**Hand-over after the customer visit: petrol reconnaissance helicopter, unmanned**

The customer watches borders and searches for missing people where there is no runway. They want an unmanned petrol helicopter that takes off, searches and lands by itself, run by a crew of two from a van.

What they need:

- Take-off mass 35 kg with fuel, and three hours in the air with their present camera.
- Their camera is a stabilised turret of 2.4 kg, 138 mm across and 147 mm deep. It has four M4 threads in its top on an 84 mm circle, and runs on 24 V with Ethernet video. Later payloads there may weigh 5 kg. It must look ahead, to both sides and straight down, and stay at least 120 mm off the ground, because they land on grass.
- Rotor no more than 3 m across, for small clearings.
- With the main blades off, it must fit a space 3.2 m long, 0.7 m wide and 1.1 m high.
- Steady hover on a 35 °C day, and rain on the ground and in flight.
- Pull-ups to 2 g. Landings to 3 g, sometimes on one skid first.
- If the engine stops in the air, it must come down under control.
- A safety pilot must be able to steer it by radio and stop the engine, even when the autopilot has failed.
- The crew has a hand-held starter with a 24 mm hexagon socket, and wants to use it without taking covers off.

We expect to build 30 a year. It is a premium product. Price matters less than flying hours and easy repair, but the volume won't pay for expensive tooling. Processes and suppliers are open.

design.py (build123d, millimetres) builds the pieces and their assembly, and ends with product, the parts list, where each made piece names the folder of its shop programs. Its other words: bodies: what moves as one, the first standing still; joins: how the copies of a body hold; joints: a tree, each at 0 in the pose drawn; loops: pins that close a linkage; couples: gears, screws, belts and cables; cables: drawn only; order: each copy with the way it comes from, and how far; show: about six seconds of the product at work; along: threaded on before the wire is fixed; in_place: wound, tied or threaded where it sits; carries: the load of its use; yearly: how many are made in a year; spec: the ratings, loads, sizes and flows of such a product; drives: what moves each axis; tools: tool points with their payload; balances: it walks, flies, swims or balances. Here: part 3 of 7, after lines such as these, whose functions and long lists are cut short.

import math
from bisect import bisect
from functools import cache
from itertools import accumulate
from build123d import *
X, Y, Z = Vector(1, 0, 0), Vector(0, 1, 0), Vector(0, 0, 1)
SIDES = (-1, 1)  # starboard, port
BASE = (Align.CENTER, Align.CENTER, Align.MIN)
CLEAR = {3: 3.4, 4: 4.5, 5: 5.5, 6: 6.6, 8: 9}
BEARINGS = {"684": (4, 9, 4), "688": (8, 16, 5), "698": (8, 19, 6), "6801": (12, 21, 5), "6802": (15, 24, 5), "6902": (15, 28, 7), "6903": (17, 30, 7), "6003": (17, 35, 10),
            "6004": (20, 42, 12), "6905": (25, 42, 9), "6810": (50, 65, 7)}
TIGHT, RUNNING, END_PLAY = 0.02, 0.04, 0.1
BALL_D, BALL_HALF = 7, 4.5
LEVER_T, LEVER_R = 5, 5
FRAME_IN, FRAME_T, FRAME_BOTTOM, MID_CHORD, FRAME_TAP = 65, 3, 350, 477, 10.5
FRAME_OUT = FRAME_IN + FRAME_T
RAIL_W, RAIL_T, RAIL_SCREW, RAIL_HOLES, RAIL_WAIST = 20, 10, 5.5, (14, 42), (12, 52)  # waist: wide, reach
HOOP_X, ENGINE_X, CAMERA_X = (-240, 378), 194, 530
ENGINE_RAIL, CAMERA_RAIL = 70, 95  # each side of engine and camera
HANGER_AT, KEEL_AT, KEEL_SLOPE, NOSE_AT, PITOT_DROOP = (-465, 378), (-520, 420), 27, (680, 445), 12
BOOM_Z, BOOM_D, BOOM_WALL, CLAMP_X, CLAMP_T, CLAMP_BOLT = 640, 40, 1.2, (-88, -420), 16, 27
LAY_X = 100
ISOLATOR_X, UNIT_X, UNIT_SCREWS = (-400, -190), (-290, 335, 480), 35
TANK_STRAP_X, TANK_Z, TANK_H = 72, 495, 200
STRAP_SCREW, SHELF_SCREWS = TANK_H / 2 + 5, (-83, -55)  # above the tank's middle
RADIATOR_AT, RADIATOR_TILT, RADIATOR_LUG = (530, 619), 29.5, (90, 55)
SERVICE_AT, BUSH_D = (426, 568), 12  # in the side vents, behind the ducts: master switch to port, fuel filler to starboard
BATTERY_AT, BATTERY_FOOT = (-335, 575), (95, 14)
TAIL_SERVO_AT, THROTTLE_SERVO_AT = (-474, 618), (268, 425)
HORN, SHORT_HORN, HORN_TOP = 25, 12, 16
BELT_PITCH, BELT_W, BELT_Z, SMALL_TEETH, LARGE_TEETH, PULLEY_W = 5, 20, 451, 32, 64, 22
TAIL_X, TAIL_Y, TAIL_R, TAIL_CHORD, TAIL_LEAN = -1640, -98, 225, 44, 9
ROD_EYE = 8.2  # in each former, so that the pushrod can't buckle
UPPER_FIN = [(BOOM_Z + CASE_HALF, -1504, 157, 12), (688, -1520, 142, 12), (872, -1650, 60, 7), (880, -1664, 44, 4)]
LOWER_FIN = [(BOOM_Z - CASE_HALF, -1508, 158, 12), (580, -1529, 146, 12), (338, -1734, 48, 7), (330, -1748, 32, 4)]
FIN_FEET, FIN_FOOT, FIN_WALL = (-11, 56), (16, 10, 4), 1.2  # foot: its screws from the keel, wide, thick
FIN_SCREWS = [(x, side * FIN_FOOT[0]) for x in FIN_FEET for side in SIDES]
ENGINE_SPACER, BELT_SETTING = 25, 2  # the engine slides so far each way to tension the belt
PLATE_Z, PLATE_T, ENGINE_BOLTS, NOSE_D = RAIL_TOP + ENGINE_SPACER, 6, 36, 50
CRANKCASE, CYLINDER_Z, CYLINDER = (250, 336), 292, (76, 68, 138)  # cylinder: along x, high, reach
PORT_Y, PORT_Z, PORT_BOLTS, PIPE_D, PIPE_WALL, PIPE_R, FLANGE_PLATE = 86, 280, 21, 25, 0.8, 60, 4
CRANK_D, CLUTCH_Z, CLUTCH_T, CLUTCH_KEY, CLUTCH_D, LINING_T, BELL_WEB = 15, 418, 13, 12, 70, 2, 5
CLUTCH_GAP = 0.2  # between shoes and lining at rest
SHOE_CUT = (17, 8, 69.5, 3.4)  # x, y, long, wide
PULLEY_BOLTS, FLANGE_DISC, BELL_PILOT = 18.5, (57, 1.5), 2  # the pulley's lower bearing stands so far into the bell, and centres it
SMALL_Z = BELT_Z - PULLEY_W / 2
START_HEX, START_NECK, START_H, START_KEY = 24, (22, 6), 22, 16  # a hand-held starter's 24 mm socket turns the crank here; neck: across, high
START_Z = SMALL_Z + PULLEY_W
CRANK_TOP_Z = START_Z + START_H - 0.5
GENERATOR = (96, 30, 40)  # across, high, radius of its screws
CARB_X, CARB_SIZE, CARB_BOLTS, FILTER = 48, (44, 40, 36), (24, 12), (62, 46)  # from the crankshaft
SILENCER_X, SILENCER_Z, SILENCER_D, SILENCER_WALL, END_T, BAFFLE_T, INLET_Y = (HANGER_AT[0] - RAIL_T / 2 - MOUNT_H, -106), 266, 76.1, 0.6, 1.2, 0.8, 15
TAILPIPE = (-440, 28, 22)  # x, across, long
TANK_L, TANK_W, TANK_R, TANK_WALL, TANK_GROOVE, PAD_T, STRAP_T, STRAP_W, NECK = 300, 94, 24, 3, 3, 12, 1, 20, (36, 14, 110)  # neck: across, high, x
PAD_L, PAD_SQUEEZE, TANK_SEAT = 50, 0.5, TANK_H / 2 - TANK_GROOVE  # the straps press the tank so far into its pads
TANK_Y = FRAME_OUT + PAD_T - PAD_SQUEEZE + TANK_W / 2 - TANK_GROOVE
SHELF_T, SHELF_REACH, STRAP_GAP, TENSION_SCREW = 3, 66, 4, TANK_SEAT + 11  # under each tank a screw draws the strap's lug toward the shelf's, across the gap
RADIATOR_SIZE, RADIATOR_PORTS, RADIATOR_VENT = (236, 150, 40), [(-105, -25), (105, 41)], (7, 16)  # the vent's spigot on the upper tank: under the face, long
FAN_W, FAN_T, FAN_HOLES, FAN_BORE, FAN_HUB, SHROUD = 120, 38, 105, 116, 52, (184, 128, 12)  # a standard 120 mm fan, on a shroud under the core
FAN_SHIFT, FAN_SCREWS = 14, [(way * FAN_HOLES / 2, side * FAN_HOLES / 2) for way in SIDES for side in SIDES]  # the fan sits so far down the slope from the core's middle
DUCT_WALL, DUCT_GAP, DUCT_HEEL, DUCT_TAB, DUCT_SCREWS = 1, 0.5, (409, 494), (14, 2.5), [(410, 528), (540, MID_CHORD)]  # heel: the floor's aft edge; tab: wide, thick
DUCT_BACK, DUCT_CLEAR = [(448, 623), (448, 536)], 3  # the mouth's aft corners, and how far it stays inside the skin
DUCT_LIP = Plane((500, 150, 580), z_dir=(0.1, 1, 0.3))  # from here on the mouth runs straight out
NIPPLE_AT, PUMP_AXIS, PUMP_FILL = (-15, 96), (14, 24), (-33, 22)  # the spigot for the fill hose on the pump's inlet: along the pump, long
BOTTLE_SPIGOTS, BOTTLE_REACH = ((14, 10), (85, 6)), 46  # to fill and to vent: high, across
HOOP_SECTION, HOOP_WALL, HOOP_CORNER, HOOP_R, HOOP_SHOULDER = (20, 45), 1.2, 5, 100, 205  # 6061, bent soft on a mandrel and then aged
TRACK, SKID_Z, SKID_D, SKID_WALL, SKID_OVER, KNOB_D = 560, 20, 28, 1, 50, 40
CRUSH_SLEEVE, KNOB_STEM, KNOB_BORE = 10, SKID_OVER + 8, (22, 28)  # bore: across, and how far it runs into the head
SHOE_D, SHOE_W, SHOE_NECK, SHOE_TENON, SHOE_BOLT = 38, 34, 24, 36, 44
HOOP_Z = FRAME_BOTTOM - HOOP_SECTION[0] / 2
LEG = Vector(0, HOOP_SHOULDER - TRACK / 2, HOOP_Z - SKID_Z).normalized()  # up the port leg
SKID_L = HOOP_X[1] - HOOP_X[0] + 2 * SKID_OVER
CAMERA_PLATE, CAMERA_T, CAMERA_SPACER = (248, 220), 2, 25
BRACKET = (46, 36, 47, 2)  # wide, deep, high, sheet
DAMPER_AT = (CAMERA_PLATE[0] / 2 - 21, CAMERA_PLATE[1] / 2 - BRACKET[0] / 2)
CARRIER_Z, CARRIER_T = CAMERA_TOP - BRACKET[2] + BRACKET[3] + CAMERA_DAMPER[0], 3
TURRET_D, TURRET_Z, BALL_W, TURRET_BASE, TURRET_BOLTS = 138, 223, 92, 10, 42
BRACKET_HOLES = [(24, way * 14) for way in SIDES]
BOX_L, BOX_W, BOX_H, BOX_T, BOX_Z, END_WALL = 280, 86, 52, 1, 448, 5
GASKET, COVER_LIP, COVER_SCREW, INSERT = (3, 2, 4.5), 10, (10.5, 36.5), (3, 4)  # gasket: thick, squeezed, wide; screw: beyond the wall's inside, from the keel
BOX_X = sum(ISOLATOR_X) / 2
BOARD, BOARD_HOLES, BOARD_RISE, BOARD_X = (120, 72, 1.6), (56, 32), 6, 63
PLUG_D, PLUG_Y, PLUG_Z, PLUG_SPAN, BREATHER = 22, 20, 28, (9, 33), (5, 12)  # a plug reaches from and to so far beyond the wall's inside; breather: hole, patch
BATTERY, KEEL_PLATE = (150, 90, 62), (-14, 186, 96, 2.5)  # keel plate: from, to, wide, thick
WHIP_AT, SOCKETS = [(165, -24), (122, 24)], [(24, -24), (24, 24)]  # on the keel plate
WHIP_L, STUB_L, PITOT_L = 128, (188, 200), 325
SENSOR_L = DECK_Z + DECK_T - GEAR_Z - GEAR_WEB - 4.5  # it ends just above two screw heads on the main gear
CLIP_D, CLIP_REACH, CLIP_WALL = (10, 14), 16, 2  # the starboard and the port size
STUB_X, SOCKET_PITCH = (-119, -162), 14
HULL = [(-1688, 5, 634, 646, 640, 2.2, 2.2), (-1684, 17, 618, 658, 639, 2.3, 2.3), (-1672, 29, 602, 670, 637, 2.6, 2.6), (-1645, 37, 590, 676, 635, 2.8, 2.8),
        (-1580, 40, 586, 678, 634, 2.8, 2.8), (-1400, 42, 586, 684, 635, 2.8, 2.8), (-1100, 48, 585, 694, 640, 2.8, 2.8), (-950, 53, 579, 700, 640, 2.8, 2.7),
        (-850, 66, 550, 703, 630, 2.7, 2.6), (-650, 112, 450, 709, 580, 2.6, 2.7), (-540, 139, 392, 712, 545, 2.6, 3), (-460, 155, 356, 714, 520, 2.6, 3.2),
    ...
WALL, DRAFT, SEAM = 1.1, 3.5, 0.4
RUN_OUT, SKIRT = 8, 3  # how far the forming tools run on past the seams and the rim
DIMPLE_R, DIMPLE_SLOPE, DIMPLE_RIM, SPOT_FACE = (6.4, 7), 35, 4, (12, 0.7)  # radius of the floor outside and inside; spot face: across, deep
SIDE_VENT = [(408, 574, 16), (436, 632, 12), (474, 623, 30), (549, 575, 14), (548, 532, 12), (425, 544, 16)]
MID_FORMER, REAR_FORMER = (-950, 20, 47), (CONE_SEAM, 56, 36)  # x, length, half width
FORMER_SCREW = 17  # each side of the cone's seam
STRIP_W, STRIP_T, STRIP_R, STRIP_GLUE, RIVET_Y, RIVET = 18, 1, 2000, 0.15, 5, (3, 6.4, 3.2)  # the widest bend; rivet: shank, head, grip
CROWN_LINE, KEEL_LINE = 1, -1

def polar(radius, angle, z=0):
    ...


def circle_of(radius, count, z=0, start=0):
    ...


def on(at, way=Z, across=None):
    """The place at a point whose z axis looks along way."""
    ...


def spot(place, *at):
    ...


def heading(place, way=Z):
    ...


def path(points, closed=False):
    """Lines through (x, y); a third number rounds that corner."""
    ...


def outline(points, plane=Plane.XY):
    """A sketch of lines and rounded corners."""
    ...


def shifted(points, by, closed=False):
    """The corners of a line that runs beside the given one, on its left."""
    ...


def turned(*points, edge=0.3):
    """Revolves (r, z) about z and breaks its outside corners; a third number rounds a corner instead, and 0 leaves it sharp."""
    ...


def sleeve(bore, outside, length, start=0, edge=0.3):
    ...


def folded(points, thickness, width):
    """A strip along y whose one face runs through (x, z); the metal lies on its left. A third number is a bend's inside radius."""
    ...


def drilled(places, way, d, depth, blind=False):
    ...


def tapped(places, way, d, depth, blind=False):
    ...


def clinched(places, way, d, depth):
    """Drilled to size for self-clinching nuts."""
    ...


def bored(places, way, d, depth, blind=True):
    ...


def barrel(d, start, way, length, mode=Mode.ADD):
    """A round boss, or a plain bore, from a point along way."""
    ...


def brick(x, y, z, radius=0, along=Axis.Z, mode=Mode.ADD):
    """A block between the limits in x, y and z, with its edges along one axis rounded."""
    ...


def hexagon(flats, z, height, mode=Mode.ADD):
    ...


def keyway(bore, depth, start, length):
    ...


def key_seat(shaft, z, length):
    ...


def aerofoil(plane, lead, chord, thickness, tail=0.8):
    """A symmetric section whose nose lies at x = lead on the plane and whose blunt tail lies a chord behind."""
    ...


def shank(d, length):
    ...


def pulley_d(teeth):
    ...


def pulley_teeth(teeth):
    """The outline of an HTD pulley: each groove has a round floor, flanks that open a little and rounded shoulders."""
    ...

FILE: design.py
def fin(rows):
    """Its root stands on z = 0 with two feet across it, and it grows hollow along z; x is measured from the tail shaft."""
    root, (reach, wide, thick) = rows[0][0], FIN_FOOT
    hollow = [([a + (b - a) * share for a, b in zip(*rows[k:k + 2])], deep, tail) for k, share, deep, tail in ((0, 0.3, 0.95, 3.4), (1, 0, 0.95, 3.4), (1, 0.98, 0.86, 0.8))]
    with BuildPart() as part:
        loft([aerofoil(Plane.XY.offset(abs(z - root)), lead - TAIL_X, chord, thickness, 6 * (k < 2) + 1.6 * (k > 1)) for k, (z, lead, chord, thickness) in enumerate(rows)], ruled=True)
        loft([aerofoil(Plane.XY.offset(abs(z - root)), lead - TAIL_X - 3, deep * chord, thickness - 2 * FIN_WALL, tail) for (z, lead, chord, thickness), deep, tail in hollow],
             ruled=True, mode=Mode.SUBTRACT)
        with BuildSketch():
            with Locations([(x, 0) for x in FIN_FEET]):
                SlotCenterToCenter(2 * reach, wide, rotation=90)
        extrude(amount=thick)
        for at in FIN_SCREWS:
            barrel(CLEAR[3], (*at, 0), Z, thick, Mode.SUBTRACT)
    return part.part


@cache
def make_upper_fin():
    return fin(UPPER_FIN)


@cache
def make_lower_fin():
    return fin(LOWER_FIN)


# ---- Engine, clutch and belt ----

@cache
def engine():
    """The crankshaft is the z axis, and z is the height above the floor."""
    long, high, reach = CYLINDER
    with BuildPart() as part:
        turned((0, CRANKCASE[0]), (48, CRANKCASE[0]), (48, CRANKCASE[1]), (36, CRANKCASE[1] + 12), (36, PLATE_Z - 16), (44, PLATE_Z - 16), (44, PLATE_Z), (NOSE_D / 2, PLATE_Z),
               (NOSE_D / 2, CLUTCH_Z - 8), (0, CLUTCH_Z - 8), edge=1.5)
        brick((-long / 2, long / 2), (-reach + 22, reach - 22), (CYLINDER_Z - high / 2, CYLINDER_Z + high / 2), 6, Axis.Y)
        brick((0, CARB_X), (-30, 30), (CYLINDER_Z - 20, CYLINDER_Z + 20), 5, Axis.X)
        for side in SIDES:
            barrel(64, (0, side * (reach - 22), CYLINDER_Z), Y * side, 22)
            for at in circle_of(26, 4, 0, 45):
                barrel(8.5, (at.X, side * reach, CYLINDER_Z + at.Y), Y * side, 5)
            barrel(20, (0, side * reach, CYLINDER_Z), Y * side, 30)
            barrel(12, (0, side * (reach + 20), CYLINDER_Z), X, 24)
            barrel(13, (NIPPLE_AT[0], side * NIPPLE_AT[1], CYLINDER_Z + high / 2), Z, 18)
            barrel(PIPE_D - 2 * PIPE_WALL, (-long / 2, side * PORT_Y, PORT_Z), X, 20, Mode.SUBTRACT)
            tapped([(-long / 2, side * PORT_Y + way * PORT_BOLTS, PORT_Z) for way in SIDES], X, 5, 10, blind=True)
            tapped([(CARB_X, side * CARB_BOLTS[0], CYLINDER_Z + side * CARB_BOLTS[1])], -X, 5, 10, blind=True)
        barrel(20, (CARB_X, 0, CYLINDER_Z), -X, 20, Mode.SUBTRACT)
        barrel(20.06, (0, 0, CRANKCASE[0]), Z, CLUTCH_Z, Mode.SUBTRACT)
        tapped(circle_of(ENGINE_BOLTS, 4, PLATE_Z, 45), -Z, 6, 11, blind=True)
        tapped(circle_of(GENERATOR[2], 4, CRANKCASE[0], 45), Z, 5, 11, blind=True)
    return part.part


@cache
def crankshaft():
    foot, top = CRANKCASE[0] - GENERATOR[1] + 6, CRANK_TOP_Z
    with BuildPart() as part:
        turned((0, foot), (7.5, foot), (7.5, CRANKCASE[0] - 2), (10, CRANKCASE[0] - 2), (10, CLUTCH_Z), (CRANK_D / 2, CLUTCH_Z), (CRANK_D / 2, top), (0, top), edge=0.5)
        key_seat(CRANK_D, CLUTCH_Z + CLUTCH_T / 2, CLUTCH_KEY)
        key_seat(CRANK_D, START_Z + START_H / 2, START_KEY)
        tapped([(0, 0, top)], -Z, 6, 16, blind=True)
    return part.part


@cache
def generator_stator():
    across, high, bolts = GENERATOR
    with BuildPart() as part:
        turned((0, -high), (33, -high), (33, -8), (across / 2, -8), (across / 2, 0), (28, 0), (28, 4 - high), (0, 4 - high), edge=1)
        drilled(circle_of(bolts, 4, 0, 45), -Z, CLEAR[5], 8)
    return part.part


@cache
def make_engine_plate():
    reach, side = ENGINE_RAIL + 11, RAIL_HOLES[1] + 11
    with BuildPart() as part:
        extrude(outline([(-reach, -side, 11), (-45, -side, 20), (-20, -42, 20), (20, -42, 20), (45, -side, 20), (reach, -side, 11), (reach, -25, 15), (52, -12, 10), (52, 12, 10), (reach, 25, 15),
                         (reach, side, 11), (45, side, 20), (20, 42, 20), (-20, 42, 20), (-45, side, 20), (-reach, side, 11), (-reach, 25, 15), (-52, 12, 10), (-52, -12, 10), (-reach, -25, 15)]), PLATE_T)
        barrel(NOSE_D + 0.4, (0, 0, 0), Z, PLATE_T, Mode.SUBTRACT)
        drilled(circle_of(ENGINE_BOLTS, 4, PLATE_T, 45), -Z, CLEAR[6], PLATE_T)
        with BuildSketch():
            with GridLocations(2 * ENGINE_RAIL, 2 * RAIL_HOLES[1], 2, 2):
                SlotCenterToCenter(2 * BELT_SETTING, CLEAR[6])
        extrude(amount=PLATE_T, mode=Mode.SUBTRACT)
    return part.part


@cache
def make_clutch():
    """Two shoes in one piece with their hub, each leading on a thin neck. They reach the lining at 3,400 rpm and carry 20 N m at 7,200."""
    with BuildPart() as part:
        sleeve(CRANK_D, CLUTCH_D - 2 * CLUTCH_GAP, CLUTCH_T)
        with BuildSketch():
            for turn in (0, 180):
                with Locations(Rot(0, 0, turn) * Pos(*SHOE_CUT[:2])):
                    SlotOverall(*SHOE_CUT[2:], rotation=90)
        extrude(amount=CLUTCH_T, mode=Mode.SUBTRACT)
        keyway(CRANK_D, 2.3, 0, CLUTCH_T)
    return part.part


@cache
def make_clutch_bell():
    """The pulley stands on z = 0, and its lower bearing's outer ring is the bell's pilot."""
    inside, depth, pilot = CLUTCH_D / 2 + LINING_T, SMALL_Z - CLUTCH_Z + 1, (BEARINGS["6902"][1] + TIGHT / 2) / 2
    with BuildPart() as part:
        turned((12.5, -BELL_PILOT), (pilot, -BELL_PILOT), (pilot, 0), (inside + 2.5, 0), (inside + 2.5, -depth), (inside, -depth), (inside, -BELL_WEB), (12.5, -BELL_WEB), edge=0.5)
        drilled(circle_of(30, 8, 0, 22.5), -Z, 12, BELL_WEB)
        tapped(circle_of(PULLEY_BOLTS, 4, 0, 45), -Z, 4, BELL_WEB)
    return part.part


@cache
def make_clutch_lining():
    with BuildPart() as part:
        sleeve(CLUTCH_D, CLUTCH_D + 2 * LINING_T - 0.06, SMALL_Z - BELL_WEB - CLUTCH_Z + 0.5)
    return part.part


@cache
def make_clutch_spacer():
    with BuildPart() as part:
        sleeve(CRANK_D + 0.1, 19, SMALL_Z - BELL_PILOT - CLUTCH_Z - CLUTCH_T)
    return part.part


@cache
def make_bearing_spacer():
    with BuildPart() as part:
        sleeve(CRANK_D + 0.1, 19, PULLEY_W + BELL_PILOT - 2 * BEARINGS["6902"][2])
    return part.part


@cache
def make_small_pulley():
    with BuildPart() as part:
        sleeve(BEARINGS["6902"][1] - TIGHT / 2, pulley_d(SMALL_TEETH) + 1, PULLEY_W)
        drilled(circle_of(PULLEY_BOLTS, 4, PULLEY_W, 45), -Z, 4.2, PULLEY_W)
        extrude(pulley_teeth(SMALL_TEETH), PULLEY_W, mode=Mode.INTERSECT)
    return part.part


@cache
def make_start_coupling():
    """Keyed to the crank's upper end, straight under the slot in the canopy's crown."""
    neck, high = START_NECK
    with BuildPart() as part:
        turned((CRANK_D / 2, 0), (neck / 2, 0), (neck / 2, high), (14, high), (14, START_H - 2), (11.5, START_H), (CRANK_D / 2, START_H))
        hexagon(START_HEX, 0, START_H, Mode.INTERSECT)
        keyway(CRANK_D, 2.3, 0, START_H)
    return part.part


@cache
def make_pulley_flange():
    across, thick = FLANGE_DISC
    with BuildPart() as part:
        sleeve(24, across, thick, edge=0)
        drilled(circle_of(PULLEY_BOLTS, 4, thick, 45), -Z, CLEAR[4], thick)
    return part.part


@cache
def toothed_belt():
    """The layshaft is the z axis."""
    # Teeth on the free spans only
    span, large, small = ENGINE_X - LAY_X, pulley_d(LARGE_TEETH) / 2 + 0.02, pulley_d(SMALL_TEETH) / 2 + 0.02
    angle = math.degrees(math.acos((large - small) / span))

    def loop(out):
        a, b = ([centre + polar(r + out, way * angle) for way in SIDES] for centre, r in ((Vector(), large), (X * span, small)))
        return Face(Wire([Edge.make_three_point_arc(a[1], X * (-large - out), a[0]), Edge.make_line(a[0], b[0]),
                          Edge.make_three_point_arc(b[0], X * (span + small + out), b[1]), Edge.make_line(b[1], a[1])]))

    with BuildPart() as part:
        extrude(loop(1.7), BELT_W / 2, both=True)
        extrude(loop(0), BELT_W, both=True, mode=Mode.SUBTRACT)
        teeth = [polar(large - 0.5, way * angle, -BELT_W / 2) + polar(20 + k * BELT_PITCH, way * (angle - 90)) for way in SIDES for k in range(12)]
        add([Solid.make_cylinder(1.5, BELT_W, Plane(at)) for at in teeth])
    return part.part


@cache
def carburettor():
    """Its flange lies on x = 0 and its throttle spindle along y."""
    long, wide, high = CARB_SIZE
    spindle = THROTTLE_SERVO_AT[0] - ENGINE_X - CARB_X
    with BuildPart() as part:
        brick((0, long), (-wide / 2 + 3, wide / 2 - 3), (-high / 2, high / 2), 3, Axis.X)
        brick((0, 6), (-CARB_BOLTS[0] - 6, CARB_BOLTS[0] + 6), (-high / 2, high / 2), 5, Axis.X)
        barrel(30, (long / 2, 0, -high / 2), -Z, 6)
        barrel(5, (12, 8, high / 2), Z, 10)
        barrel(12, (spindle, 0, 0), -Y, 36)
        barrel(28, (long, 0, 0), X, 10)
        barrel(20, (0, 0, 0), X, long + 10, Mode.SUBTRACT)
        barrel(5.05, (spindle, -36, 0), Y, 50, Mode.SUBTRACT)
        drilled([(6, side * CARB_BOLTS[0], side * CARB_BOLTS[1]) for side in SIDES], -X, CLEAR[5], 6)
    return part.part


@cache
def throttle_lever():
    """The ball stands on z = 0; the butterfly is half open."""
    middle = -LINKS["throttle link"][1][1].Y - BALL_HALF
    with BuildPart() as part:
        with BuildSketch():
            SlotCenterPoint((HORN / 2, 0), (HORN, 0), 9)
        extrude(amount=-LEVER_T)
        barrel(5, (0, 0, 0), -Z, middle + 13.9)
        barrel(19, Z * -middle - polar(0.4, 45), polar(1, 45), 0.8)
        barrel(3, (HORN, 0, 0), -Z, LEVER_T, Mode.SUBTRACT)
    return part.part


@cache
def air_filter():
    across, long = FILTER
    with BuildPart() as part:
        turned((14, 0), (18, 0), (18, 10), (across / 2, 10), (across / 2, 15), (across / 2 - 2, 15), (across / 2 - 5, long - 4), (across / 2 - 3, long - 4), (across / 2 - 3, long), (0, long),
               (0, long - 3), (14, long - 3), edge=0.8)
    return part.part


# ---- Exhaust, TIG-welded ----

def header_path():
    """In the header's plane: x runs aft from the port and y across to the silencer's inlet."""
    length = ENGINE_X - CYLINDER[0] / 2 - SILENCER_X[1] + 6
    return [(0, 0), (62, 0, PIPE_R), (length - 66, HEADER_OFFSET.length, PIPE_R), (length, HEADER_OFFSET.length)]


@cache
def make_header():
    with BuildPart() as part:
        with BuildSketch(Plane.YZ):
            Circle(PIPE_D / 2)
            Circle(PIPE_D / 2 - PIPE_WALL, mode=Mode.SUBTRACT)
        sweep(path=path(header_path()))
    return part.part


@cache
def make_exhaust_flange():
    with BuildPart() as part:
        extrude(outline([(PORT_BOLTS + 16, 0, 7), (0, 21, 17.5), (-PORT_BOLTS - 16, 0, 7), (0, -21, 17.5)]), FLANGE_PLATE)
        barrel(PIPE_D + 0.2, (0, 0, 0), Z, FLANGE_PLATE, Mode.SUBTRACT)
        drilled([(way * PORT_BOLTS, 0, FLANGE_PLATE) for way in SIDES], -Z, CLEAR[5], FLANGE_PLATE)
    return part.part


@cache
def make_silencer_tube():
    """It runs forward from z = 0; y points up."""
    with BuildPart() as part:
        sleeve(SILENCER_D - 2 * SILENCER_WALL, SILENCER_D, SILENCER_X[1] - SILENCER_X[0], edge=0)
        drilled([(0, -SILENCER_D / 2, TAILPIPE[0] - SILENCER_X[0])], Y, PIPE_D, 6)
    return part.part


@cache
def make_silencer_front():
    with BuildPart() as part:
        Cylinder(SILENCER_D / 2, END_T, align=BASE)
        drilled([(side * INLET_Y, 0, END_T) for side in SIDES], -Z, PIPE_D + 0.2, END_T)
    return part.part


@cache
def make_silencer_back():
    """Its tab hangs on a wire-mesh mount, which bears the heat."""
    hook = HANGER_AT[1] - SILENCER_Z
    with BuildPart() as part:
        with BuildSketch():
            Circle(SILENCER_D / 2)
            add(outline([(-RAIL_HOLES[0] - 10, 0), (-RAIL_HOLES[0] + 22, 0), (-RAIL_HOLES[0] + 10, hook + 10, 8), (-RAIL_HOLES[0] - 10, hook + 10, 8)]))
        extrude(amount=END_T)
        drilled([(-RAIL_HOLES[0], hook, END_T)], -Z, CLEAR[6], END_T)
    return part.part


@cache
def make_baffle():
    with BuildPart() as part:
        Cylinder(SILENCER_D / 2 - SILENCER_WALL - 0.05, BAFFLE_T, align=BASE)
        drilled(circle_of(25, 10, BAFFLE_T), -Z, 8, BAFFLE_T)
    return part.part


@cache
def make_tailpipe():
    with BuildPart() as part:
        sleeve(PIPE_D - 2 * PIPE_WALL, PIPE_D, TAILPIPE[2], edge=0)
    return part.part


# ---- Fuel and cooling ----

def girth(x, inset):
    return outline([(y * (TANK_W / 2 - inset), z * (TANK_H / 2 - inset), TANK_R - inset) for y, z in ((-1, -1), (1, -1), (1, 1), (-1, 1))], Plane.YZ.offset(x))


def tank_body(wall):
    """The parting runs upright along the tank, through its neck; the straps lie in two grooves."""
    across, high, x = NECK
    with BuildPart() as part:
        Box(TANK_L - 2 * wall, TANK_W - 2 * wall, TANK_H - 2 * wall)
        fillet(part.edges(), TANK_R - wall)
        for middle in (-TANK_STRAP_X, TANK_STRAP_X):
            floor = STRAP_W / 2 + 0.1 + 0.4 * wall
            brick((middle - floor - TANK_GROOVE, middle + floor + TANK_GROOVE), (-TANK_W, TANK_W), (-TANK_H, TANK_H), mode=Mode.SUBTRACT)
            loft([girth(middle + at, wall + sunk) for at, sunk in ((-floor - TANK_GROOVE, 0), (-floor, TANK_GROOVE), (floor, TANK_GROOVE), (floor + TANK_GROOVE, 0))], ruled=True)
        barrel(across - 2 * wall, (x, 0, 0), Z, TANK_H / 2 + high - wall)
        if wall:
            add(Solid.make_cone(across / 2 - wall + 2.8, across / 2 - wall - 1, 3.8, Plane((x, 0, TANK_H / 2 - wall - 1))))
    return part.part


@cache
def make_tank():
    with BuildPart() as part:
        add(tank_body(0))
        add(tank_body(TANK_WALL), mode=Mode.SUBTRACT)
        drilled([(NECK[2], 0, TANK_H / 2 + NECK[1])], -Z, 25, TANK_WALL)
    return part.part


@cache
def tank_stopper():
    """An expanding bung with filler, vent and feed pipes; the feed ends in a weighted pickup."""
    with BuildPart() as part:
        turned((0, -12), (12.5, -12), (12.5, 0), (18, 0), (18, 6), (0, 6), edge=1)
        for at in circle_of(8, 3, 6):
            barrel(5, at, Z, 9)
        barrel(5, (0, 0, -12), -Z, TANK_H - 20)
        barrel(14, (0, 0, 8 - TANK_H), -Z, 14)
    return part.part


@cache
def make_tank_pad():
    """Drawn as it is cut."""
    with BuildPart() as part:
        brick((-STRAP_W / 2, STRAP_W / 2), (-PAD_L / 2, PAD_L / 2), (0, PAD_T), 3)
    return part.part


@cache
def make_tank_strap():
    """x points up. Its foot lies on the frame, at z = 0; it runs round the tank and ends underneath in a lug that faces the shelf's."""
    out, lug, r = TANK_Y + TANK_W / 2 - TANK_GROOVE - FRAME_OUT, SHELF_REACH + STRAP_GAP, TANK_R - TANK_GROOVE
    with BuildPart() as part:
        folded([(-TENSION_SCREW - 7, lug), (-TANK_SEAT, lug, 1), (-TANK_SEAT, out, r), (TANK_SEAT, out, r), (TANK_SEAT, 0, 1), (STRAP_SCREW + 7, 0)], STRAP_T, STRAP_W)
        drilled([(STRAP_SCREW, 0, STRAP_T), (-TENSION_SCREW, 0, lug + STRAP_T)], -Z, CLEAR[4], STRAP_T)
    return part.part


@cache
def make_tank_shelf():
    """x points up, and its upright lies on the frame, at z = 0. It stands in a groove of the tank; half a full tank bends it with 37 MPa for each g."""
    under, lug = -TANK_SEAT - SHELF_T, SHELF_REACH - SHELF_T
    with BuildPart() as part:
        folded([(-TENSION_SCREW - 7, lug), (under, lug, SHELF_T), (under, 0, SHELF_T), (SHELF_SCREWS[1] + 7, 0)], SHELF_T, STRAP_W)
        drilled([*((x, 0, SHELF_T) for x in SHELF_SCREWS), (-TENSION_SCREW, 0, SHELF_REACH)], -Z, CLEAR[4], SHELF_T)
    return part.part

@cache
def fuel_filler():
    """Its bush passes the frame from z = 0."""
    with BuildPart() as part:
        hexagon(17, -8, 8)
        turned((0, -20), (5.5, -20), (5.5, 0), (BUSH_D / 2, 0), (BUSH_D / 2, 11), (5, 11), (5, 20), (2.5, 20), (2.5, 12), (0, 12), edge=0)
        barrel(5, (0, 0, -15), X, 20)
    return part.part


@cache
def radiator():
    """Its face lies on z = 0, with a tank at each end, and its lugs and the fan's shroud below. The upper tank vents from its highest point."""
    long, wide, thick = RADIATOR_SIZE
    lug, drop = RADIATOR_LUG
    with BuildPart() as part:
        brick((-long / 2, long / 2), (-wide / 2, wide / 2), (-thick, 0), 5, Axis.Y)
        add([Solid.make_box(long - 52, 2.4, 2, Plane((26 - long / 2, 6 * k - 1.2, -2))) for k in range(-11, 12)], mode=Mode.SUBTRACT)
        for way in SIDES:
            brick((way * lug - 7, way * lug + 7), (-FRAME_IN, FRAME_IN), (-drop - 7, -thick))
            brick((way * lug - 7, way * lug + 7), (-FRAME_IN + 16, FRAME_IN - 16), (-drop - 7, -thick), mode=Mode.SUBTRACT)
            barrel(13, (*RADIATOR_PORTS[way > 0], -thick), -Z, 20)
            for side in SIDES:
                tapped([(way * lug, side * FRAME_IN, -drop)], Y * -side, 4, 10.5, blind=True)
        barrel(6, (-long / 2, 0, -RADIATOR_VENT[0]), -X, RADIATOR_VENT[1])
        x, y, floor = SHROUD[0] / 2, SHROUD[1] / 2, -thick - SHROUD[2]
        brick((-x, x), (-y, y), (floor, -thick), 4)
        brick((1 - x, x - 1), (1 - y, y - 1), (floor + 1, -thick), 3, mode=Mode.SUBTRACT)
        barrel(FAN_BORE, (FAN_SHIFT, 0, floor), Z, 1, Mode.SUBTRACT)
        for x, y in FAN_SCREWS:
            barrel(9, (FAN_SHIFT + x, y, floor), Z, 9)
            barrel(4, (FAN_SHIFT + x, y, floor), Z, 8, Mode.SUBTRACT)
    return part.part


@cache
def fan_frame():
    """It draws from z = 0 and blows along z, where four struts carry its motor."""
    with BuildPart() as part:
        brick((-FAN_W / 2, FAN_W / 2), (-FAN_W / 2, FAN_W / 2), (0, FAN_T), 6)
        barrel(FAN_BORE, (0, 0, 0), Z, FAN_T, Mode.SUBTRACT)
        with BuildSketch(Plane.XY.offset(FAN_T - 3)):
            Circle(FAN_HUB / 2)
            for turn in (45, 135):
                Rectangle(FAN_BORE + 4, 5, rotation=turn)
        extrude(amount=3)
        barrel(FAN_HUB - 12, (0, 0, 10), Z, FAN_T - 10)
        drilled([(*at, FAN_T) for at in FAN_SCREWS], -Z, CLEAR[4], FAN_T)
    return part.part


@cache
def fan_wheel():
    with BuildPart() as part:
        barrel(FAN_HUB, (0, 0, 3), Z, FAN_T - 7)
        blade = Rot(50, 0, 0) * Solid.make_box(FAN_BORE / 2 - FAN_HUB / 2 + 1, 34, 1.6, Plane((FAN_HUB / 2 - 4, -17, -0.8)))
        add([Pos(0, 0, FAN_T / 2 - 0.5) * Rot(0, 0, 360 * k / 7) * blade for k in range(7)])
        barrel(FAN_HUB - 11.9, (0, 0, 9.9), Z, FAN_T, Mode.SUBTRACT)
    return part.part


def duct(side):
    """A scoop under half of the fan. It passes through the frame's front window, is screwed to the frame by two tabs, and flares to the side vent."""
    aft, fore = (spot(FAN, way * FAN_W / 2, 0, FAN_T + DUCT_GAP) for way in SIDES)
    throat = [DUCT_HEEL, (fore.X, DUCT_HEEL[1]), *(tuple(at)[::2] for at in (fore, aft + (fore - aft) / 4, aft))]
    mouth = [DUCT_BACK[1], *(corner[:2] for corner in SIDE_VENT[4:1:-1]), DUCT_BACK[0]]
    wide, thick = DUCT_TAB

    def sections(wall):
        near, far = (shifted(corners, wall, closed=True) for corners in (throat, mouth))
        return [Face(Wire.make_polygon(corners)) for corners in (*([(x, y, z) for x, z in near] for y in (DUCT_GAP + wall, FRAME_OUT + thick)),
                                                                 [Axis((x, 0, z), Y).intersect(DUCT_LIP) for x, z in far], [(x, 200, z) for x, z in far])]

    with BuildPart() as port:
        loft(sections(0), ruled=True)
        with BuildSketch(Plane.XZ.offset(-FRAME_OUT - thick)):
            for (x, z), (ahead, up) in zip(DUCT_SCREWS, ((18, -10), (0, 20))):
                SlotCenterPoint((x + ahead / 2, z + up / 2), (x, z), wide)
        extrude(amount=thick)
        loft(sections(DUCT_WALL), ruled=True, mode=Mode.SUBTRACT)
        add(FAN * Solid.make_box(FAN_BORE, FAN_BORE, 6, Plane((-FAN_BORE / 2, -FAN_BORE / 2, FAN_T))), mode=Mode.SUBTRACT)
        add(hull_body((DUCT_HEEL[0] - 20, fore.X + 10), WALL + DUCT_CLEAR), mode=Mode.INTERSECT)
        for x, z in DUCT_SCREWS:
            barrel(CLEAR[4], (x, FRAME_OUT, z), Y, thick, Mode.SUBTRACT)
    with BuildPart() as part:
        add(sided(port.part, side))
    return part.part


@cache
def make_starboard_duct():
    return duct(-1)


@cache
def make_port_duct():
    return duct(1)


@cache
def header_bottle():
    """The loop's highest point. A bar on its cap stands up into the slot in the canopy's crown."""
    with BuildPart() as part:
        turned((0, 0), (32, 0, 6), (32, 92, 12), (13, 100), (13, 106), (16, 106), (16, 118), (0, 118), edge=1)
        brick((-14, 14), (-2.5, 2.5), (118, 128), 2)
        shank(6, 10)
        for z, d in BOTTLE_SPIGOTS:
            barrel(d, (0, 0, z), X, BOTTLE_REACH)
    return part.part


@cache
def coolant_pump():
    with BuildPart() as part:
        unit_foot(32)
        barrel(42, (-26, *PUMP_AXIS), X, 52)
        brick((-20, 20), (4, 20), (2, 10))
        barrel(13, (-48, *PUMP_AXIS), X, 92)
        barrel(8, (PUMP_FILL[0], *PUMP_AXIS), Z, PUMP_FILL[1])
    return part.part


# ---- Landing gear ----

def hoop_path():
    """As y and z, from the starboard foot."""
    y, z = TRACK / 2 + LEG.Y * SHOE_NECK, SKID_Z + LEG.Z * SHOE_NECK
    return [(-y, z), (-HOOP_SHOULDER, HOOP_Z, HOOP_R), (HOOP_SHOULDER, HOOP_Z, HOOP_R), (y, z)]


@cache
def make_hoop():
    deep, wide = HOOP_SECTION
    with BuildPart() as part:
        with BuildSketch(Plane((0, *hoop_path()[0]), x_dir=X, z_dir=(0, -LEG.Y, LEG.Z))):
            RectangleRounded(wide, deep, HOOP_CORNER)
            RectangleRounded(wide - 2 * HOOP_WALL, deep - 2 * HOOP_WALL, HOOP_CORNER - HOOP_WALL, mode=Mode.SUBTRACT)
        sweep(path=Plane.YZ * path(hoop_path()))
        drilled([(0, side * RAIL_HOLES[1], FRAME_BOTTOM) for side in SIDES], -Z, CLEAR[6], deep)
        drilled([(0, side * RAIL_HOLES[1], FRAME_BOTTOM - deep) for side in SIDES], Z, CRUSH_SLEEVE + 0.2, 2 * HOOP_WALL)
        for shoe in shoes(0):
            drilled([spot(shoe, deep / 2, SHOE_BOLT, 0)], -heading(shoe, X), 5.1, deep)
    return part.part


@cache
def make_crush_sleeve():
    """Takes the bolt's pull to the hoop's upper wall."""
    with BuildPart() as part:
        sleeve(CLEAR[6], CRUSH_SLEEVE, HOOP_SECTION[0] - HOOP_WALL)
    return part.part


@cache
def make_skid_shoe():
    """The skid runs along z; the tenon, toward +y, goes up the leg."""
    half = HOOP_SECTION[0] / 2
    tenon = half - HOOP_WALL - 0.15
    with BuildPart() as part:
        with BuildSketch(Plane.XY.offset(-SHOE_W / 2)) as sketch:
            Circle(SHOE_D / 2)
            add(outline([(half + 1.5, 0), (half + 1.5, SHOE_NECK), (tenon, SHOE_NECK), (tenon, SHOE_NECK + SHOE_TENON, 2),
                         (-tenon, SHOE_NECK + SHOE_TENON, 2), (-tenon, SHOE_NECK), (-half - 1.5, SHOE_NECK), (-half - 1.5, 0)]))
            fillet([v for v in sketch.vertices() if abs(math.hypot(v.X, v.Y) - SHOE_D / 2) < 0.01 and v.Y > 5], 8)
        extrude(amount=SHOE_W)
        bored([(0, 0, SHOE_W / 2)], -Z, SKID_D + 0.1, SHOE_W, blind=False)
        drilled([(0, SHOE_NECK + SHOE_TENON, side * 9.5) for side in SIDES], -Y, 10.5, SHOE_TENON - 10, blind=True)
        drilled([(tenon, SHOE_BOLT, 0)], -X, 5.1, 2 * tenon)
        drilled([(SHOE_D / 2, 0, 0)], -X, 4.1, SHOE_D)
    return part.part


@cache
def make_skid():
    with BuildPart() as part:
        sleeve(SKID_D - 2 * SKID_WALL, SKID_D, SKID_L, -SKID_L / 2, edge=0)
        drilled([(SKID_D / 2, 0, way * (SKID_L / 2 - SKID_OVER)) for way in SIDES], -X, 4.1, SKID_D)
    return part.part


@cache
def make_skid_knob():
    """Its stem reaches under the shoe, where the skid's bolt pins it."""
    plug, (bore, deep) = SKID_D / 2 - SKID_WALL - 0.15, KNOB_BORE
    with BuildPart() as part:
        turned((bore / 2, -KNOB_STEM), (plug, -KNOB_STEM), (plug, 0), (KNOB_D / 2, 0, 3), (KNOB_D / 2, 34, 12), (0, 34), (0, deep), (bore / 2, deep), edge=1)
        drilled([(plug, 0, -SKID_OVER)], -X, 4.1, 2 * plug)
    return part.part


def shoes(x):
    """Each one's x looks outward, its y up the leg."""
    return [on((x, side * TRACK / 2, SKID_Z), X * side, (0, side * LEG.Z, -LEG.Y)) for side in SIDES]


# ---- Camera ----

@cache
def make_camera_plate():
    long, wide = CAMERA_PLATE
    with BuildPart() as part:
        brick((-long / 2, long / 2), (-wide / 2, wide / 2), (0, CAMERA_T), 5)
        brick((-78, 78), (-88, 88), (0, CAMERA_T), 25, mode=Mode.SUBTRACT)
        drilled([(way * CAMERA_RAIL, side * RAIL_HOLES[1], CAMERA_T) for way in SIDES for side in SIDES], -Z, CLEAR[6], CAMERA_T)
        drilled([(way * (long / 2 - x), side * DAMPER_AT[1] + y, CAMERA_T) for way in SIDES for side in SIDES for x, y in BRACKET_HOLES], -Z, CLEAR[4], CAMERA_T)
    return part.part


@cache
def make_camera_bracket():
    """A channel that opens toward +x, under a corner of the plate; a damper stands in it."""
    wide, deep, high, sheet = BRACKET
    with BuildPart() as part:
        folded([(deep, -high), (0, -high, sheet), (0, 0, sheet), (deep, 0)][::-1], sheet, wide)
        clinched([(x, y, 0) for x, y in BRACKET_HOLES], -Z, 4, sheet)
        drilled([(CAMERA_PLATE[0] / 2 - DAMPER_AT[0], 0, -high)], Z, CLEAR[4], sheet)
    return part.part


@cache
def make_camera_carrier():
    reach, turn = math.hypot(*DAMPER_AT), math.degrees(math.atan2(*DAMPER_AT[::-1]))
    with BuildPart() as part:
        with BuildSketch():
            Circle(58)
            for way in SIDES:
                SlotCenterToCenter(2 * reach, 22, rotation=way * turn)
            Circle(32, mode=Mode.SUBTRACT)
        extrude(amount=CARRIER_T)
        drilled([(way * DAMPER_AT[0], side * DAMPER_AT[1], CARRIER_T) for way in SIDES for side in SIDES], -Z, CLEAR[4], CARRIER_T)
        drilled(circle_of(TURRET_BOLTS, 4, CARRIER_T), -Z, CLEAR[4], CARRIER_T)
    return part.part


@cache
def turret_base():
    """Four M4 holes on an 84 mm circle; the ball's centre is the origin."""
    top = CARRIER_Z - TURRET_Z
    with BuildPart() as part:
        turned((0, top - TURRET_BASE), (62, top - TURRET_BASE), (62, top), (11, top), (11, top + 12), (0, top + 12), edge=1)
        barrel(40.1, (0, 0, top - TURRET_BASE), Z, 6, Mode.SUBTRACT)
        for at in circle_of(TURRET_BOLTS, 4, top):
            barrel(4, at, -Z, 8, Mode.SUBTRACT)
    return part.part


@cache
def turret_yoke():
    r, top = TURRET_D / 2, CARRIER_Z - TURRET_Z - TURRET_BASE - 0.5
    with BuildPart() as part:
        turned((0, -r), (r, -r, r - 0.01), (r, top, 4), (20, top), (20, top + 6.4), (0, top + 6.4), edge=0)
        barrel(TURRET_D - 3, (0, -BALL_W / 2 - 0.5, 0), Y, BALL_W + 1, Mode.SUBTRACT)
        brick((-r, r), (-BALL_W / 2 - 0.5, BALL_W / 2 + 0.5), (-r, 30), mode=Mode.SUBTRACT)
        barrel(16.1, (0, -BALL_W / 2 - 8, 0), Y, BALL_W + 16, Mode.SUBTRACT)
    return part.part


@cache
def turret_ball():
    r = TURRET_D / 2 - 2.5
    with BuildPart() as part:
        add(Solid.make_sphere(r, Plane.XZ))
        brick((-r, r - 9), (-BALL_W / 2, BALL_W / 2), (-r, r), mode=Mode.INTERSECT)
        barrel(16, (0, -BALL_W / 2 - 7.9, 0), Y, BALL_W + 15.8)
        barrel(56, (r - 9, 0, 0), -X, 3, Mode.SUBTRACT)
    return part.part


@cache
def turret_window():
    """One pane before the day and thermal lenses."""
    with BuildPart() as part:
        Cylinder(28, 1.5, align=BASE)
        barrel(28, (0, 10, 1.5), Z, 1)
        barrel(16, (0, -16, 1.5), Z, 1)
    return part.part


# ---- Avionics ----

def board_holes(z, centres=(0,)):
    return [(x + way * BOARD_HOLES[0], side * BOARD_HOLES[1], z) for x in centres for way in SIDES for side in SIDES]


@cache
def make_avionics_tray():
    """A channel along y, with its floor on z = 0."""
    half = BOX_W / 2
    with BuildPart() as part:
        folded([(-half, BOX_H), (-half, 0, BOX_T), (half, 0, BOX_T), (half, BOX_H)], BOX_T, BOX_L + 2 * END_WALL)
        for side in SIDES:
            clinched([(side * half, x - BOX_X, MID_CHORD - BOX_Z) for x in ISOLATOR_X], X * -side, 4, BOX_T)
        clinched([(y, x, BOX_T) for x, y in TRAY_HOLES], -Z, 3, BOX_T)
        drilled([(0, 0, BOX_T)], -Z, BREATHER[0], BOX_T)
    return part.part


@cache
def make_end_wall():
    """Glued into an end of the tray; z looks outward and y up. The cover is screwed down on its two lugs, outside the gasket."""
    half, floor, (out, aside), seat = BOX_W / 2 - BOX_T - 0.05, BOX_T + 0.05, COVER_SCREW, BOX_H + GASKET[1]
    with BuildPart() as part:
        extrude(outline([(-half, floor, BOX_T), (half, floor, BOX_T), (half, BOX_H), (-half, BOX_H)]), END_WALL)
        for side in SIDES:
            extrude(outline([(BOX_H - 10, END_WALL), (BOX_H, END_WALL), (seat, END_WALL + GASKET[1]), (seat, out + 4.5), (BOX_H - 10, out + 4.5)], Plane.YZ.offset(side * aside)), 4.5, both=True)
            barrel(INSERT[0] + 0.92, (side * aside, seat, out), -Y, INSERT[1] + 2, Mode.SUBTRACT)
            barrel(PLUG_D + 0.4, (side * PLUG_Y, PLUG_Z, 0), Z, END_WALL, Mode.SUBTRACT)
    return part.part


@cache
def make_avionics_cover():
    """It runs along y with its underside on z = 0, and its lips hang over the tray's walls."""
    half = BOX_W / 2 + 2.5
    with BuildPart() as part:
        folded([(-half, -COVER_LIP), (-half, 0, BOX_T), (half, 0, BOX_T), (half, -COVER_LIP)], BOX_T, BOX_L + 2 * COVER_SCREW[0] + 9)
        drilled([(y, x, BOX_T) for x, y in COVER_HOLES], -Z, CLEAR[3], BOX_T)
    return part.part


@cache
def make_cover_gasket():
    """Closed-cell foam, stuck under the cover and drawn as it is cut; the walls press a third into it."""
    thick, _, wide = GASKET
    x, y = BOX_L / 2 + END_WALL, BOX_W / 2 + 1.5
    with BuildPart() as part:
        brick((-x, x), (-y, y), (0, thick))
        brick((END_WALL - x, x - END_WALL), (wide - y, y - wide), (0, thick), 2, mode=Mode.SUBTRACT)
    return part.part


@cache
def box_socket():
    """Its flange and O-ring bear on the wall's inside, at z = 0."""
    r = PLUG_D / 2
    with BuildPart() as part:
        turned((0, -3), (r + 3, -3), (r + 3, 0), (r, 0), (r, PLUG_SPAN[0] + 9), (0, PLUG_SPAN[0] + 9))
    return part.part


@cache
def loom_plug():
    """Its coupling ring screws on the socket."""
    r, (start, end) = PLUG_D / 2, PLUG_SPAN
    with BuildPart() as part:
        turned((r, start), (r + 2.5, start), (r + 2.5, start + 12), (r + 1.5, start + 12), (r + 1.5, end), (0, end), (0, start + 9), (r, start + 9))
    return part.part


def bare_board():
    long, wide, thick = BOARD
    brick((-long / 2, long / 2), (-wide / 2, wide / 2), (0, thick), 3)
    drilled(board_holes(thick), -Z, 3.2, thick)


@cache
def make_power_board():
    with BuildPart() as part:
        bare_board()
    return part.part


@cache
def make_flight_board():
    with BuildPart() as part:
        bare_board()
    return part.part


@cache
def hex_spacer(d, flats, length, thread_length):
    """A stud below z = 0 and a thread in the top."""
    with BuildPart() as part:
        hexagon(flats, 0, length)
        shank(d, thread_length)
        barrel(d, (0, 0, length), -Z, min(length - 1, 10), Mode.SUBTRACT)
    return part.part


@cache
def isolator(high, stud_length):
    """Loops of wire rope between two bars: a stud below z = 0, a thread in the top."""
    with BuildPart() as part:
        for z in (0, high - 7):
            brick((-18, 18), (-5, 5), (z, z + 7))
        add([Solid.make_torus(high / 2 - 2.5, 0.8, Plane((x, 0, high / 2), z_dir=X)) for x in (-14, -7, 7, 14)])
        shank(4, stud_length)
        barrel(4, (0, 0, high), -Z, 7, Mode.SUBTRACT)
    return part.part


def unit_foot(wide):
    brick((-UNIT_SCREWS - 6, UNIT_SCREWS + 6), (-wide / 2, wide / 2), (0, 2), 4)
    drilled([(way * UNIT_SCREWS, 0, 2) for way in SIDES], -Z, CLEAR[4], 2)


@cache
def cased_unit(wide, high, ribs=0, sockets=3):
    """A cased unit on a foot with two holes, with a row of sockets toward +y."""
    with BuildPart() as part:
        unit_foot(wide)
        brick((-UNIT_SCREWS + 6, UNIT_SCREWS - 6), (-wide / 2, wide / 2), (2, high), 3)
        for k in range(ribs):
            brick((8 * k - 4 * ribs + 3, 8 * k - 4 * ribs + 5), (-wide / 2, wide / 2), (high, high + 6))
        for k in range(sockets):
            barrel(12, ((k - (sockets - 1) / 2) * SOCKET_PITCH, wide / 2, high / 2 + 1), Y, 8)
    return part.part


@cache
def battery():
    long, wide, high = BATTERY
    with BuildPart() as part:
        brick((-long / 2, long / 2), (-wide / 2, wide / 2), (0, high), 6)
        brick((-BATTERY_FOOT[0] - 7, BATTERY_FOOT[0] + 7), (-22, 22), (0, 3), 5)
        brick((long / 2, long / 2 + 10), (-8, 8), (20, 28))
        drilled([(way * BATTERY_FOOT[0], side * BATTERY_FOOT[1], 3) for way in SIDES for side in SIDES], -Z, CLEAR[4], 3)
    return part.part


@cache
def master_switch():
    """A push-pull breaker whose bush passes the frame from z = 0; its terminals look to +y."""
    with BuildPart() as part:
        brick((-17, 17), (-10, 10), (-45, 0), 2)
        turned((0, 0), (BUSH_D / 2, 0), (BUSH_D / 2, 11), (4, 11), (4, 18), (5, 18), (5, 24), (0, 24), edge=0)
        for way in SIDES:
            barrel(8, (way * 9, 10, -32), Y, 6)
    return part.part


@cache
def cable_clip(d):
    """A lined P-clip; its tab lies on z = 0, and the cables run along x."""
    middle = (-6, -CLIP_REACH, d / 2 + CLIP_WALL)
    with BuildPart() as part:
        brick((-6, 6), (-CLIP_REACH, 6), (0, CLIP_WALL - 0.5))
        barrel(d + 2 * CLIP_WALL - 0.2, middle, X, 12)
        barrel(d, middle, X, 12, Mode.SUBTRACT)
        drilled([(0, 0, CLIP_WALL)], -Z, CLEAR[4], CLIP_WALL)
    return part.part


@cache
def rangefinder():
    """It looks down; its lug lies on z = 0 and y points down."""
    with BuildPart() as part:
        brick((-17, 17), (-6, 14), (0, 3))
        brick((-22, 22), (11, 52), (0, 24), 3, Axis.Y)
        for way in SIDES:
            barrel(16, (way * 10, 52, 12), Y, 6)
        drilled([(way * 10, 0, 3) for way in SIDES], -Z, CLEAR[4], 3)
    return part.part


@cache
def gnss_antenna():
    with BuildPart() as part:
        turned((0, 0), (28, 0), (28, 16, 10), (0, 16), edge=0.5)
        shank(6, 10)
    return part.part


@cache
def magnetometer():
    with BuildPart() as part:
        brick((-14, 14), (-8, 8), (0, 8), 2)
    return part.part


@cache
def speed_sensor():
    with BuildPart() as part:
        shank(8, SENSOR_L)
        hexagon(10, 0, 4)
        barrel(6, (0, 0, 4), Z, 5)
    return part.part


@cache
def antenna(length, across):
    """A whip on an M6 bulkhead base."""
    with BuildPart() as part:
        turned((0, 0), (6.5, 0), (6.5, 32), (across / 2, 44), (across / 2, length, 0.45 * across), (0, length), edge=0.5)
        shank(6, 8)
    return part.part


@cache
def pitot_tube():
    with BuildPart() as part:
        turned((0, 0), (4, 0), (4, 108), (2, 114), (2, PITOT_L), (0.8, PITOT_L), (0.8, PITOT_L - 30), (0, PITOT_L - 30), edge=0.3)
        shank(6, 10)
    return part.part


@cache
def kill_switch():
    """A toggle switch whose M6 bush passes the panel at z = 0."""
    with BuildPart() as part:
        brick((-7, 7), (-4, 4), (-16, 0))
        turned((0, 0), (3, 0), (3, 7), (1.2, 7), (1.5, 18), (0, 18), edge=0)
    return part.part


@cache
def switch_boot():
    with BuildPart() as part:
        turned((3, 0), (5.5, 0), (5.5, 7), (3.5, 11), (5, 24, 3), (0, 24), (0, 18), (1.8, 18), (1.8, 7), (3, 7), edge=0)
    return part.part


@cache
def make_keel_plate():
    """The ground plane of the two whips."""
    start, end, wide, thick = KEEL_PLATE
    with BuildPart() as part:
        extrude(outline([(start, -wide / 2 - 6, 5), (40, -wide / 2 - 6, 20), (end, -36, 10), (end, 36, 10), (40, wide / 2 + 6, 20), (start, wide / 2 + 6, 5)]), thick)
        brick((38, 110), (-31, 31), (0, thick), 12, mode=Mode.SUBTRACT)
        drilled([(0, side * RAIL_HOLES[1], thick) for side in SIDES], -Z, CLEAR[6], thick)
        clinched([(*at, thick) for at in WHIP_AT + SOCKETS], -Z, 6, thick)
    return part.part


@cache
def ground_socket():
    with BuildPart() as part:
        turned((0, 0), (11, 0), (11, 24), (9, 24), (9, 38), (0, 38), edge=1)
        shank(6, 8)
    return part.part


@cache
def make_stub_bracket():
    """Screwed to the port frame; the two downlink stubs hang from its shelf. z looks outward and x down."""
    with BuildPart() as part:
        folded([(-8, 0), (24, 0, 3), (24, 34)], 3, 70)
        drilled([(0, way * 22, 3) for way in SIDES], -Z, CLEAR[4], 3)
        clinched([stub.position for stub in STUBS], -X, 6, 3)
    return part.part


def former(at):
    """A bulkhead on the boom that carries the fairing and guides the pushrod; the boom's axis is z and y points up."""
    x, length, half = at
    rod = PUSHROD.position + ROD_WAY * ((x - length / 2 - PUSHROD.position.X) / ROD_WAY.X)
    eye = Vector(rod.Y, rod.Z - BOOM_Z)
    with BuildPart() as part:
        with BuildSketch(Plane.XY.offset(-length / 2)):
            Circle(BOOM_D / 2 + 3)
            RectangleRounded(2 * half, 14, 1)
            Circle(BOOM_D / 2 + 0.15, mode=Mode.SUBTRACT)
        extrude(amount=length)
        if at is MID_FORMER:
            brick((-12, 12), (BOOM_D / 2 + 1, 27), (-length / 2, length / 2))
        with BuildSketch(Plane.XY.offset(-length / 2)):
            SlotCenterPoint(eye / 2, eye, ROD_EYE + 5)
            Circle(BOOM_D / 2 + 1, mode=Mode.SUBTRACT)
            with Locations(eye):
                Circle(ROD_EYE / 2, mode=Mode.SUBTRACT)
        extrude(amount=4)
        for side in SIDES:
            drilled([(side * half, 0, z) for z in ((0,) if at is MID_FORMER else (-FORMER_SCREW, FORMER_SCREW))], X * -side, 2.9, 10, blind=True)
    return part.part


@cache
def make_mid_former():
    return former(MID_FORMER)


@cache
def make_rear_former():
    return former(REAR_FORMER)


@cache
def tapping_screw():
    with BuildPart() as part:
        turned((0, -13), (0.3, -13), (1.95, -10), (1.95, 0), (3.75, 0), (3.75, 1.8), (2.4, 3.1), (0, 3.1), edge=0)
        for turn in (0, 90):
            with Locations(Pos(0, 0, 3.1) * Rot(0, 0, turn)):
                Box(4, 0.9, 3, mode=Mode.SUBTRACT)
    return part.part


# ---- Shell ----

@cache
def hull_curve():
    """Close rows on curves that pass through those of HULL and never overshoot them."""
    steps = [math.hypot(b[0] - a[0], 2 * max(abs(v - u) for u, v in zip(a[1:4], b[1:4]))) for a, b in zip(HULL, HULL[1:])]
    rates = [[(v - u) / h for u, v in zip(a, b)] for a, b, h in zip(HULL, HULL[1:], steps)]
    slopes = [rates[0], *([2 * p * q / (p + q) if p * q > 0 else 0 for p, q in zip(a, b)] for a, b in zip(rates, rates[1:])), rates[-1]]
    rows = []
    for k, h in enumerate(steps):
        for t in (i / round(h) for i in range(round(h))):
            rows.append([(1 + 2 * t) * (1 - t) ** 2 * a + t * (1 - t) ** 2 * h * p + t * t * (3 - 2 * t) * b + t * t * (t - 1) * h * q
                         for a, b, p, q in zip(HULL[k], HULL[k + 1], slopes[k], slopes[k + 1])])
    return rows + [list(HULL[-1])]


@cache
def hull_rows(wall):
    """The rows of the surface that lies a wall inside the skin."""
    rows, out = hull_curve(), []
    for k, row in enumerate(rows):
        a, b = rows[max(k - 1, 0)], rows[min(k + 1, len(rows) - 1)]
        widening = [way * (b[i] - a[i]) / (b[0] - a[0]) for i, way in ((1, 1), (2, -1), (3, 1))]
        steepest = max(widening, key=abs) if max(widening) * min(widening) > 0 and min(map(abs, widening)) > 0.25 else 0
        ahead = wall * math.sin(math.atan(steepest)) * min(1, min(map(abs, widening)) * 2 - 0.5) if steepest else 0
        side, keel, crown = (wall * math.hypot(1, m) - m * ahead for m in widening)
        out.append([row[0] + ahead, row[1] - side, row[2] + keel, row[3] - crown, *row[4:]])
    return out


def hull_height(row, y, line):
    """The z of a section's crown or keel, at a distance y from the seam."""
    _, half, keel, crown, mid, above, below = row
    high, power, s = (crown - mid, above, y / half) if line > 0 else (keel - mid, below, y / half)
    lean = math.copysign(min(math.tan(math.radians(DRAFT)) * half, 0.3 * abs(high)), high)
    return mid + (high - lean * s) * (1 - max(s, 0) ** power) ** (1 / power)


def hull_row(x, wall=0.0):
    rows = hull_rows(wall)
    k = bisect([row[0] for row in rows], x)
    return [a + (b - a) * (x - rows[k - 1][0]) / (rows[k][0] - rows[k - 1][0]) for a, b in zip(rows[k - 1], rows[k])]


def on_seam(x, line, side):
    """A rivet's place on the skin beside the seam, looking outward."""
    here, ahead, aside = (Vector(x + dx, side * (RIVET_Y + dy), hull_height(hull_row(x + dx), RIVET_Y + dy, line)) for dx, dy in ((0, 0), (0.5, 0), (0, 0.5)))
    return on(here, (ahead - here).cross(aside - here) * side * line)


def on_flank(x, side):
    """The place on the skin's widest line, looking outward."""
    behind_it, row, ahead = (hull_row(x + dx) for dx in (-1, 0, 1))
    return on((x, side * row[1], row[4]), (behind_it[1] - ahead[1], 2 * side, 0))


def hull_section(row, rim):
    """Half of a section, from keel to crown round the port side, closed along y = rim."""
    x, half, *_, above, below = row
    points, count = [], 12
    for line, power in ((KEEL_LINE, below), (CROWN_LINE, above)):
        across = [rim + (half - rim) * math.sin(k * math.pi / 600) ** (2 / power) for k in range(300)] + [half]
        fine = [Vector(x, y, hull_height(row, y, line)) for y in across]
        run = [0, *accumulate((b - a).length for a, b in zip(fine, fine[1:]))]
        spots = [(bisect(run, s := run[-1] * k / count) - 1, s) for k in range(count)]
        quarter = [fine[i] + (fine[i + 1] - fine[i]) * ((s - run[i]) / (run[i + 1] - run[i])) for i, s in spots]
        points += quarter[::-1] if points else quarter + [fine[-1]]
    return Wire([Edge.make_spline(points, parameters=list(range(2 * count + 1))), Edge.make_line(points[-1], points[0])])


@cache
def hull_body(span, wall=0.0):
    """The port half of the hull over a span of x and its run-outs, or with a wall the room inside it."""
    rows, stations = hull_rows(wall), [row[0] for row in hull_curve()]

    def index(x):
        k = min(max(bisect(stations, x) - 1, 0), len(rows) - 2)
        return k + min(max((x - stations[k]) / (stations[k + 1] - stations[k]), 0), 1)

    first, last = index(span[0] - RUN_OUT), index(span[1] + RUN_OUT)
    count = max(round((last - first) / 32), 26)
    places = [first + (last - first) * k / count for k in range(count + 1)]
    picked = [[a + (b - a) * (p - k) for a, b in zip(rows[k], rows[k + 1])] for p in places for k in [min(int(p), len(rows) - 2)]]
    return Solid.make_loft([hull_section(row, -SKIRT if wall else SEAM) for row in picked])


def dimple(x, z, y, inside=False):
    """The recess round a shell screw, or its back, which bears on a post at y."""
    r, floor = DIMPLE_R[inside], y if inside else y + WALL + SPOT_FACE[1]
    return Solid.make_loft([Wire.make_circle(r + rise * math.tan(math.radians(DIMPLE_SLOPE)), Plane((x, floor + rise, z), x_dir=X, z_dir=Y)) for rise in (0, 20, 40)])
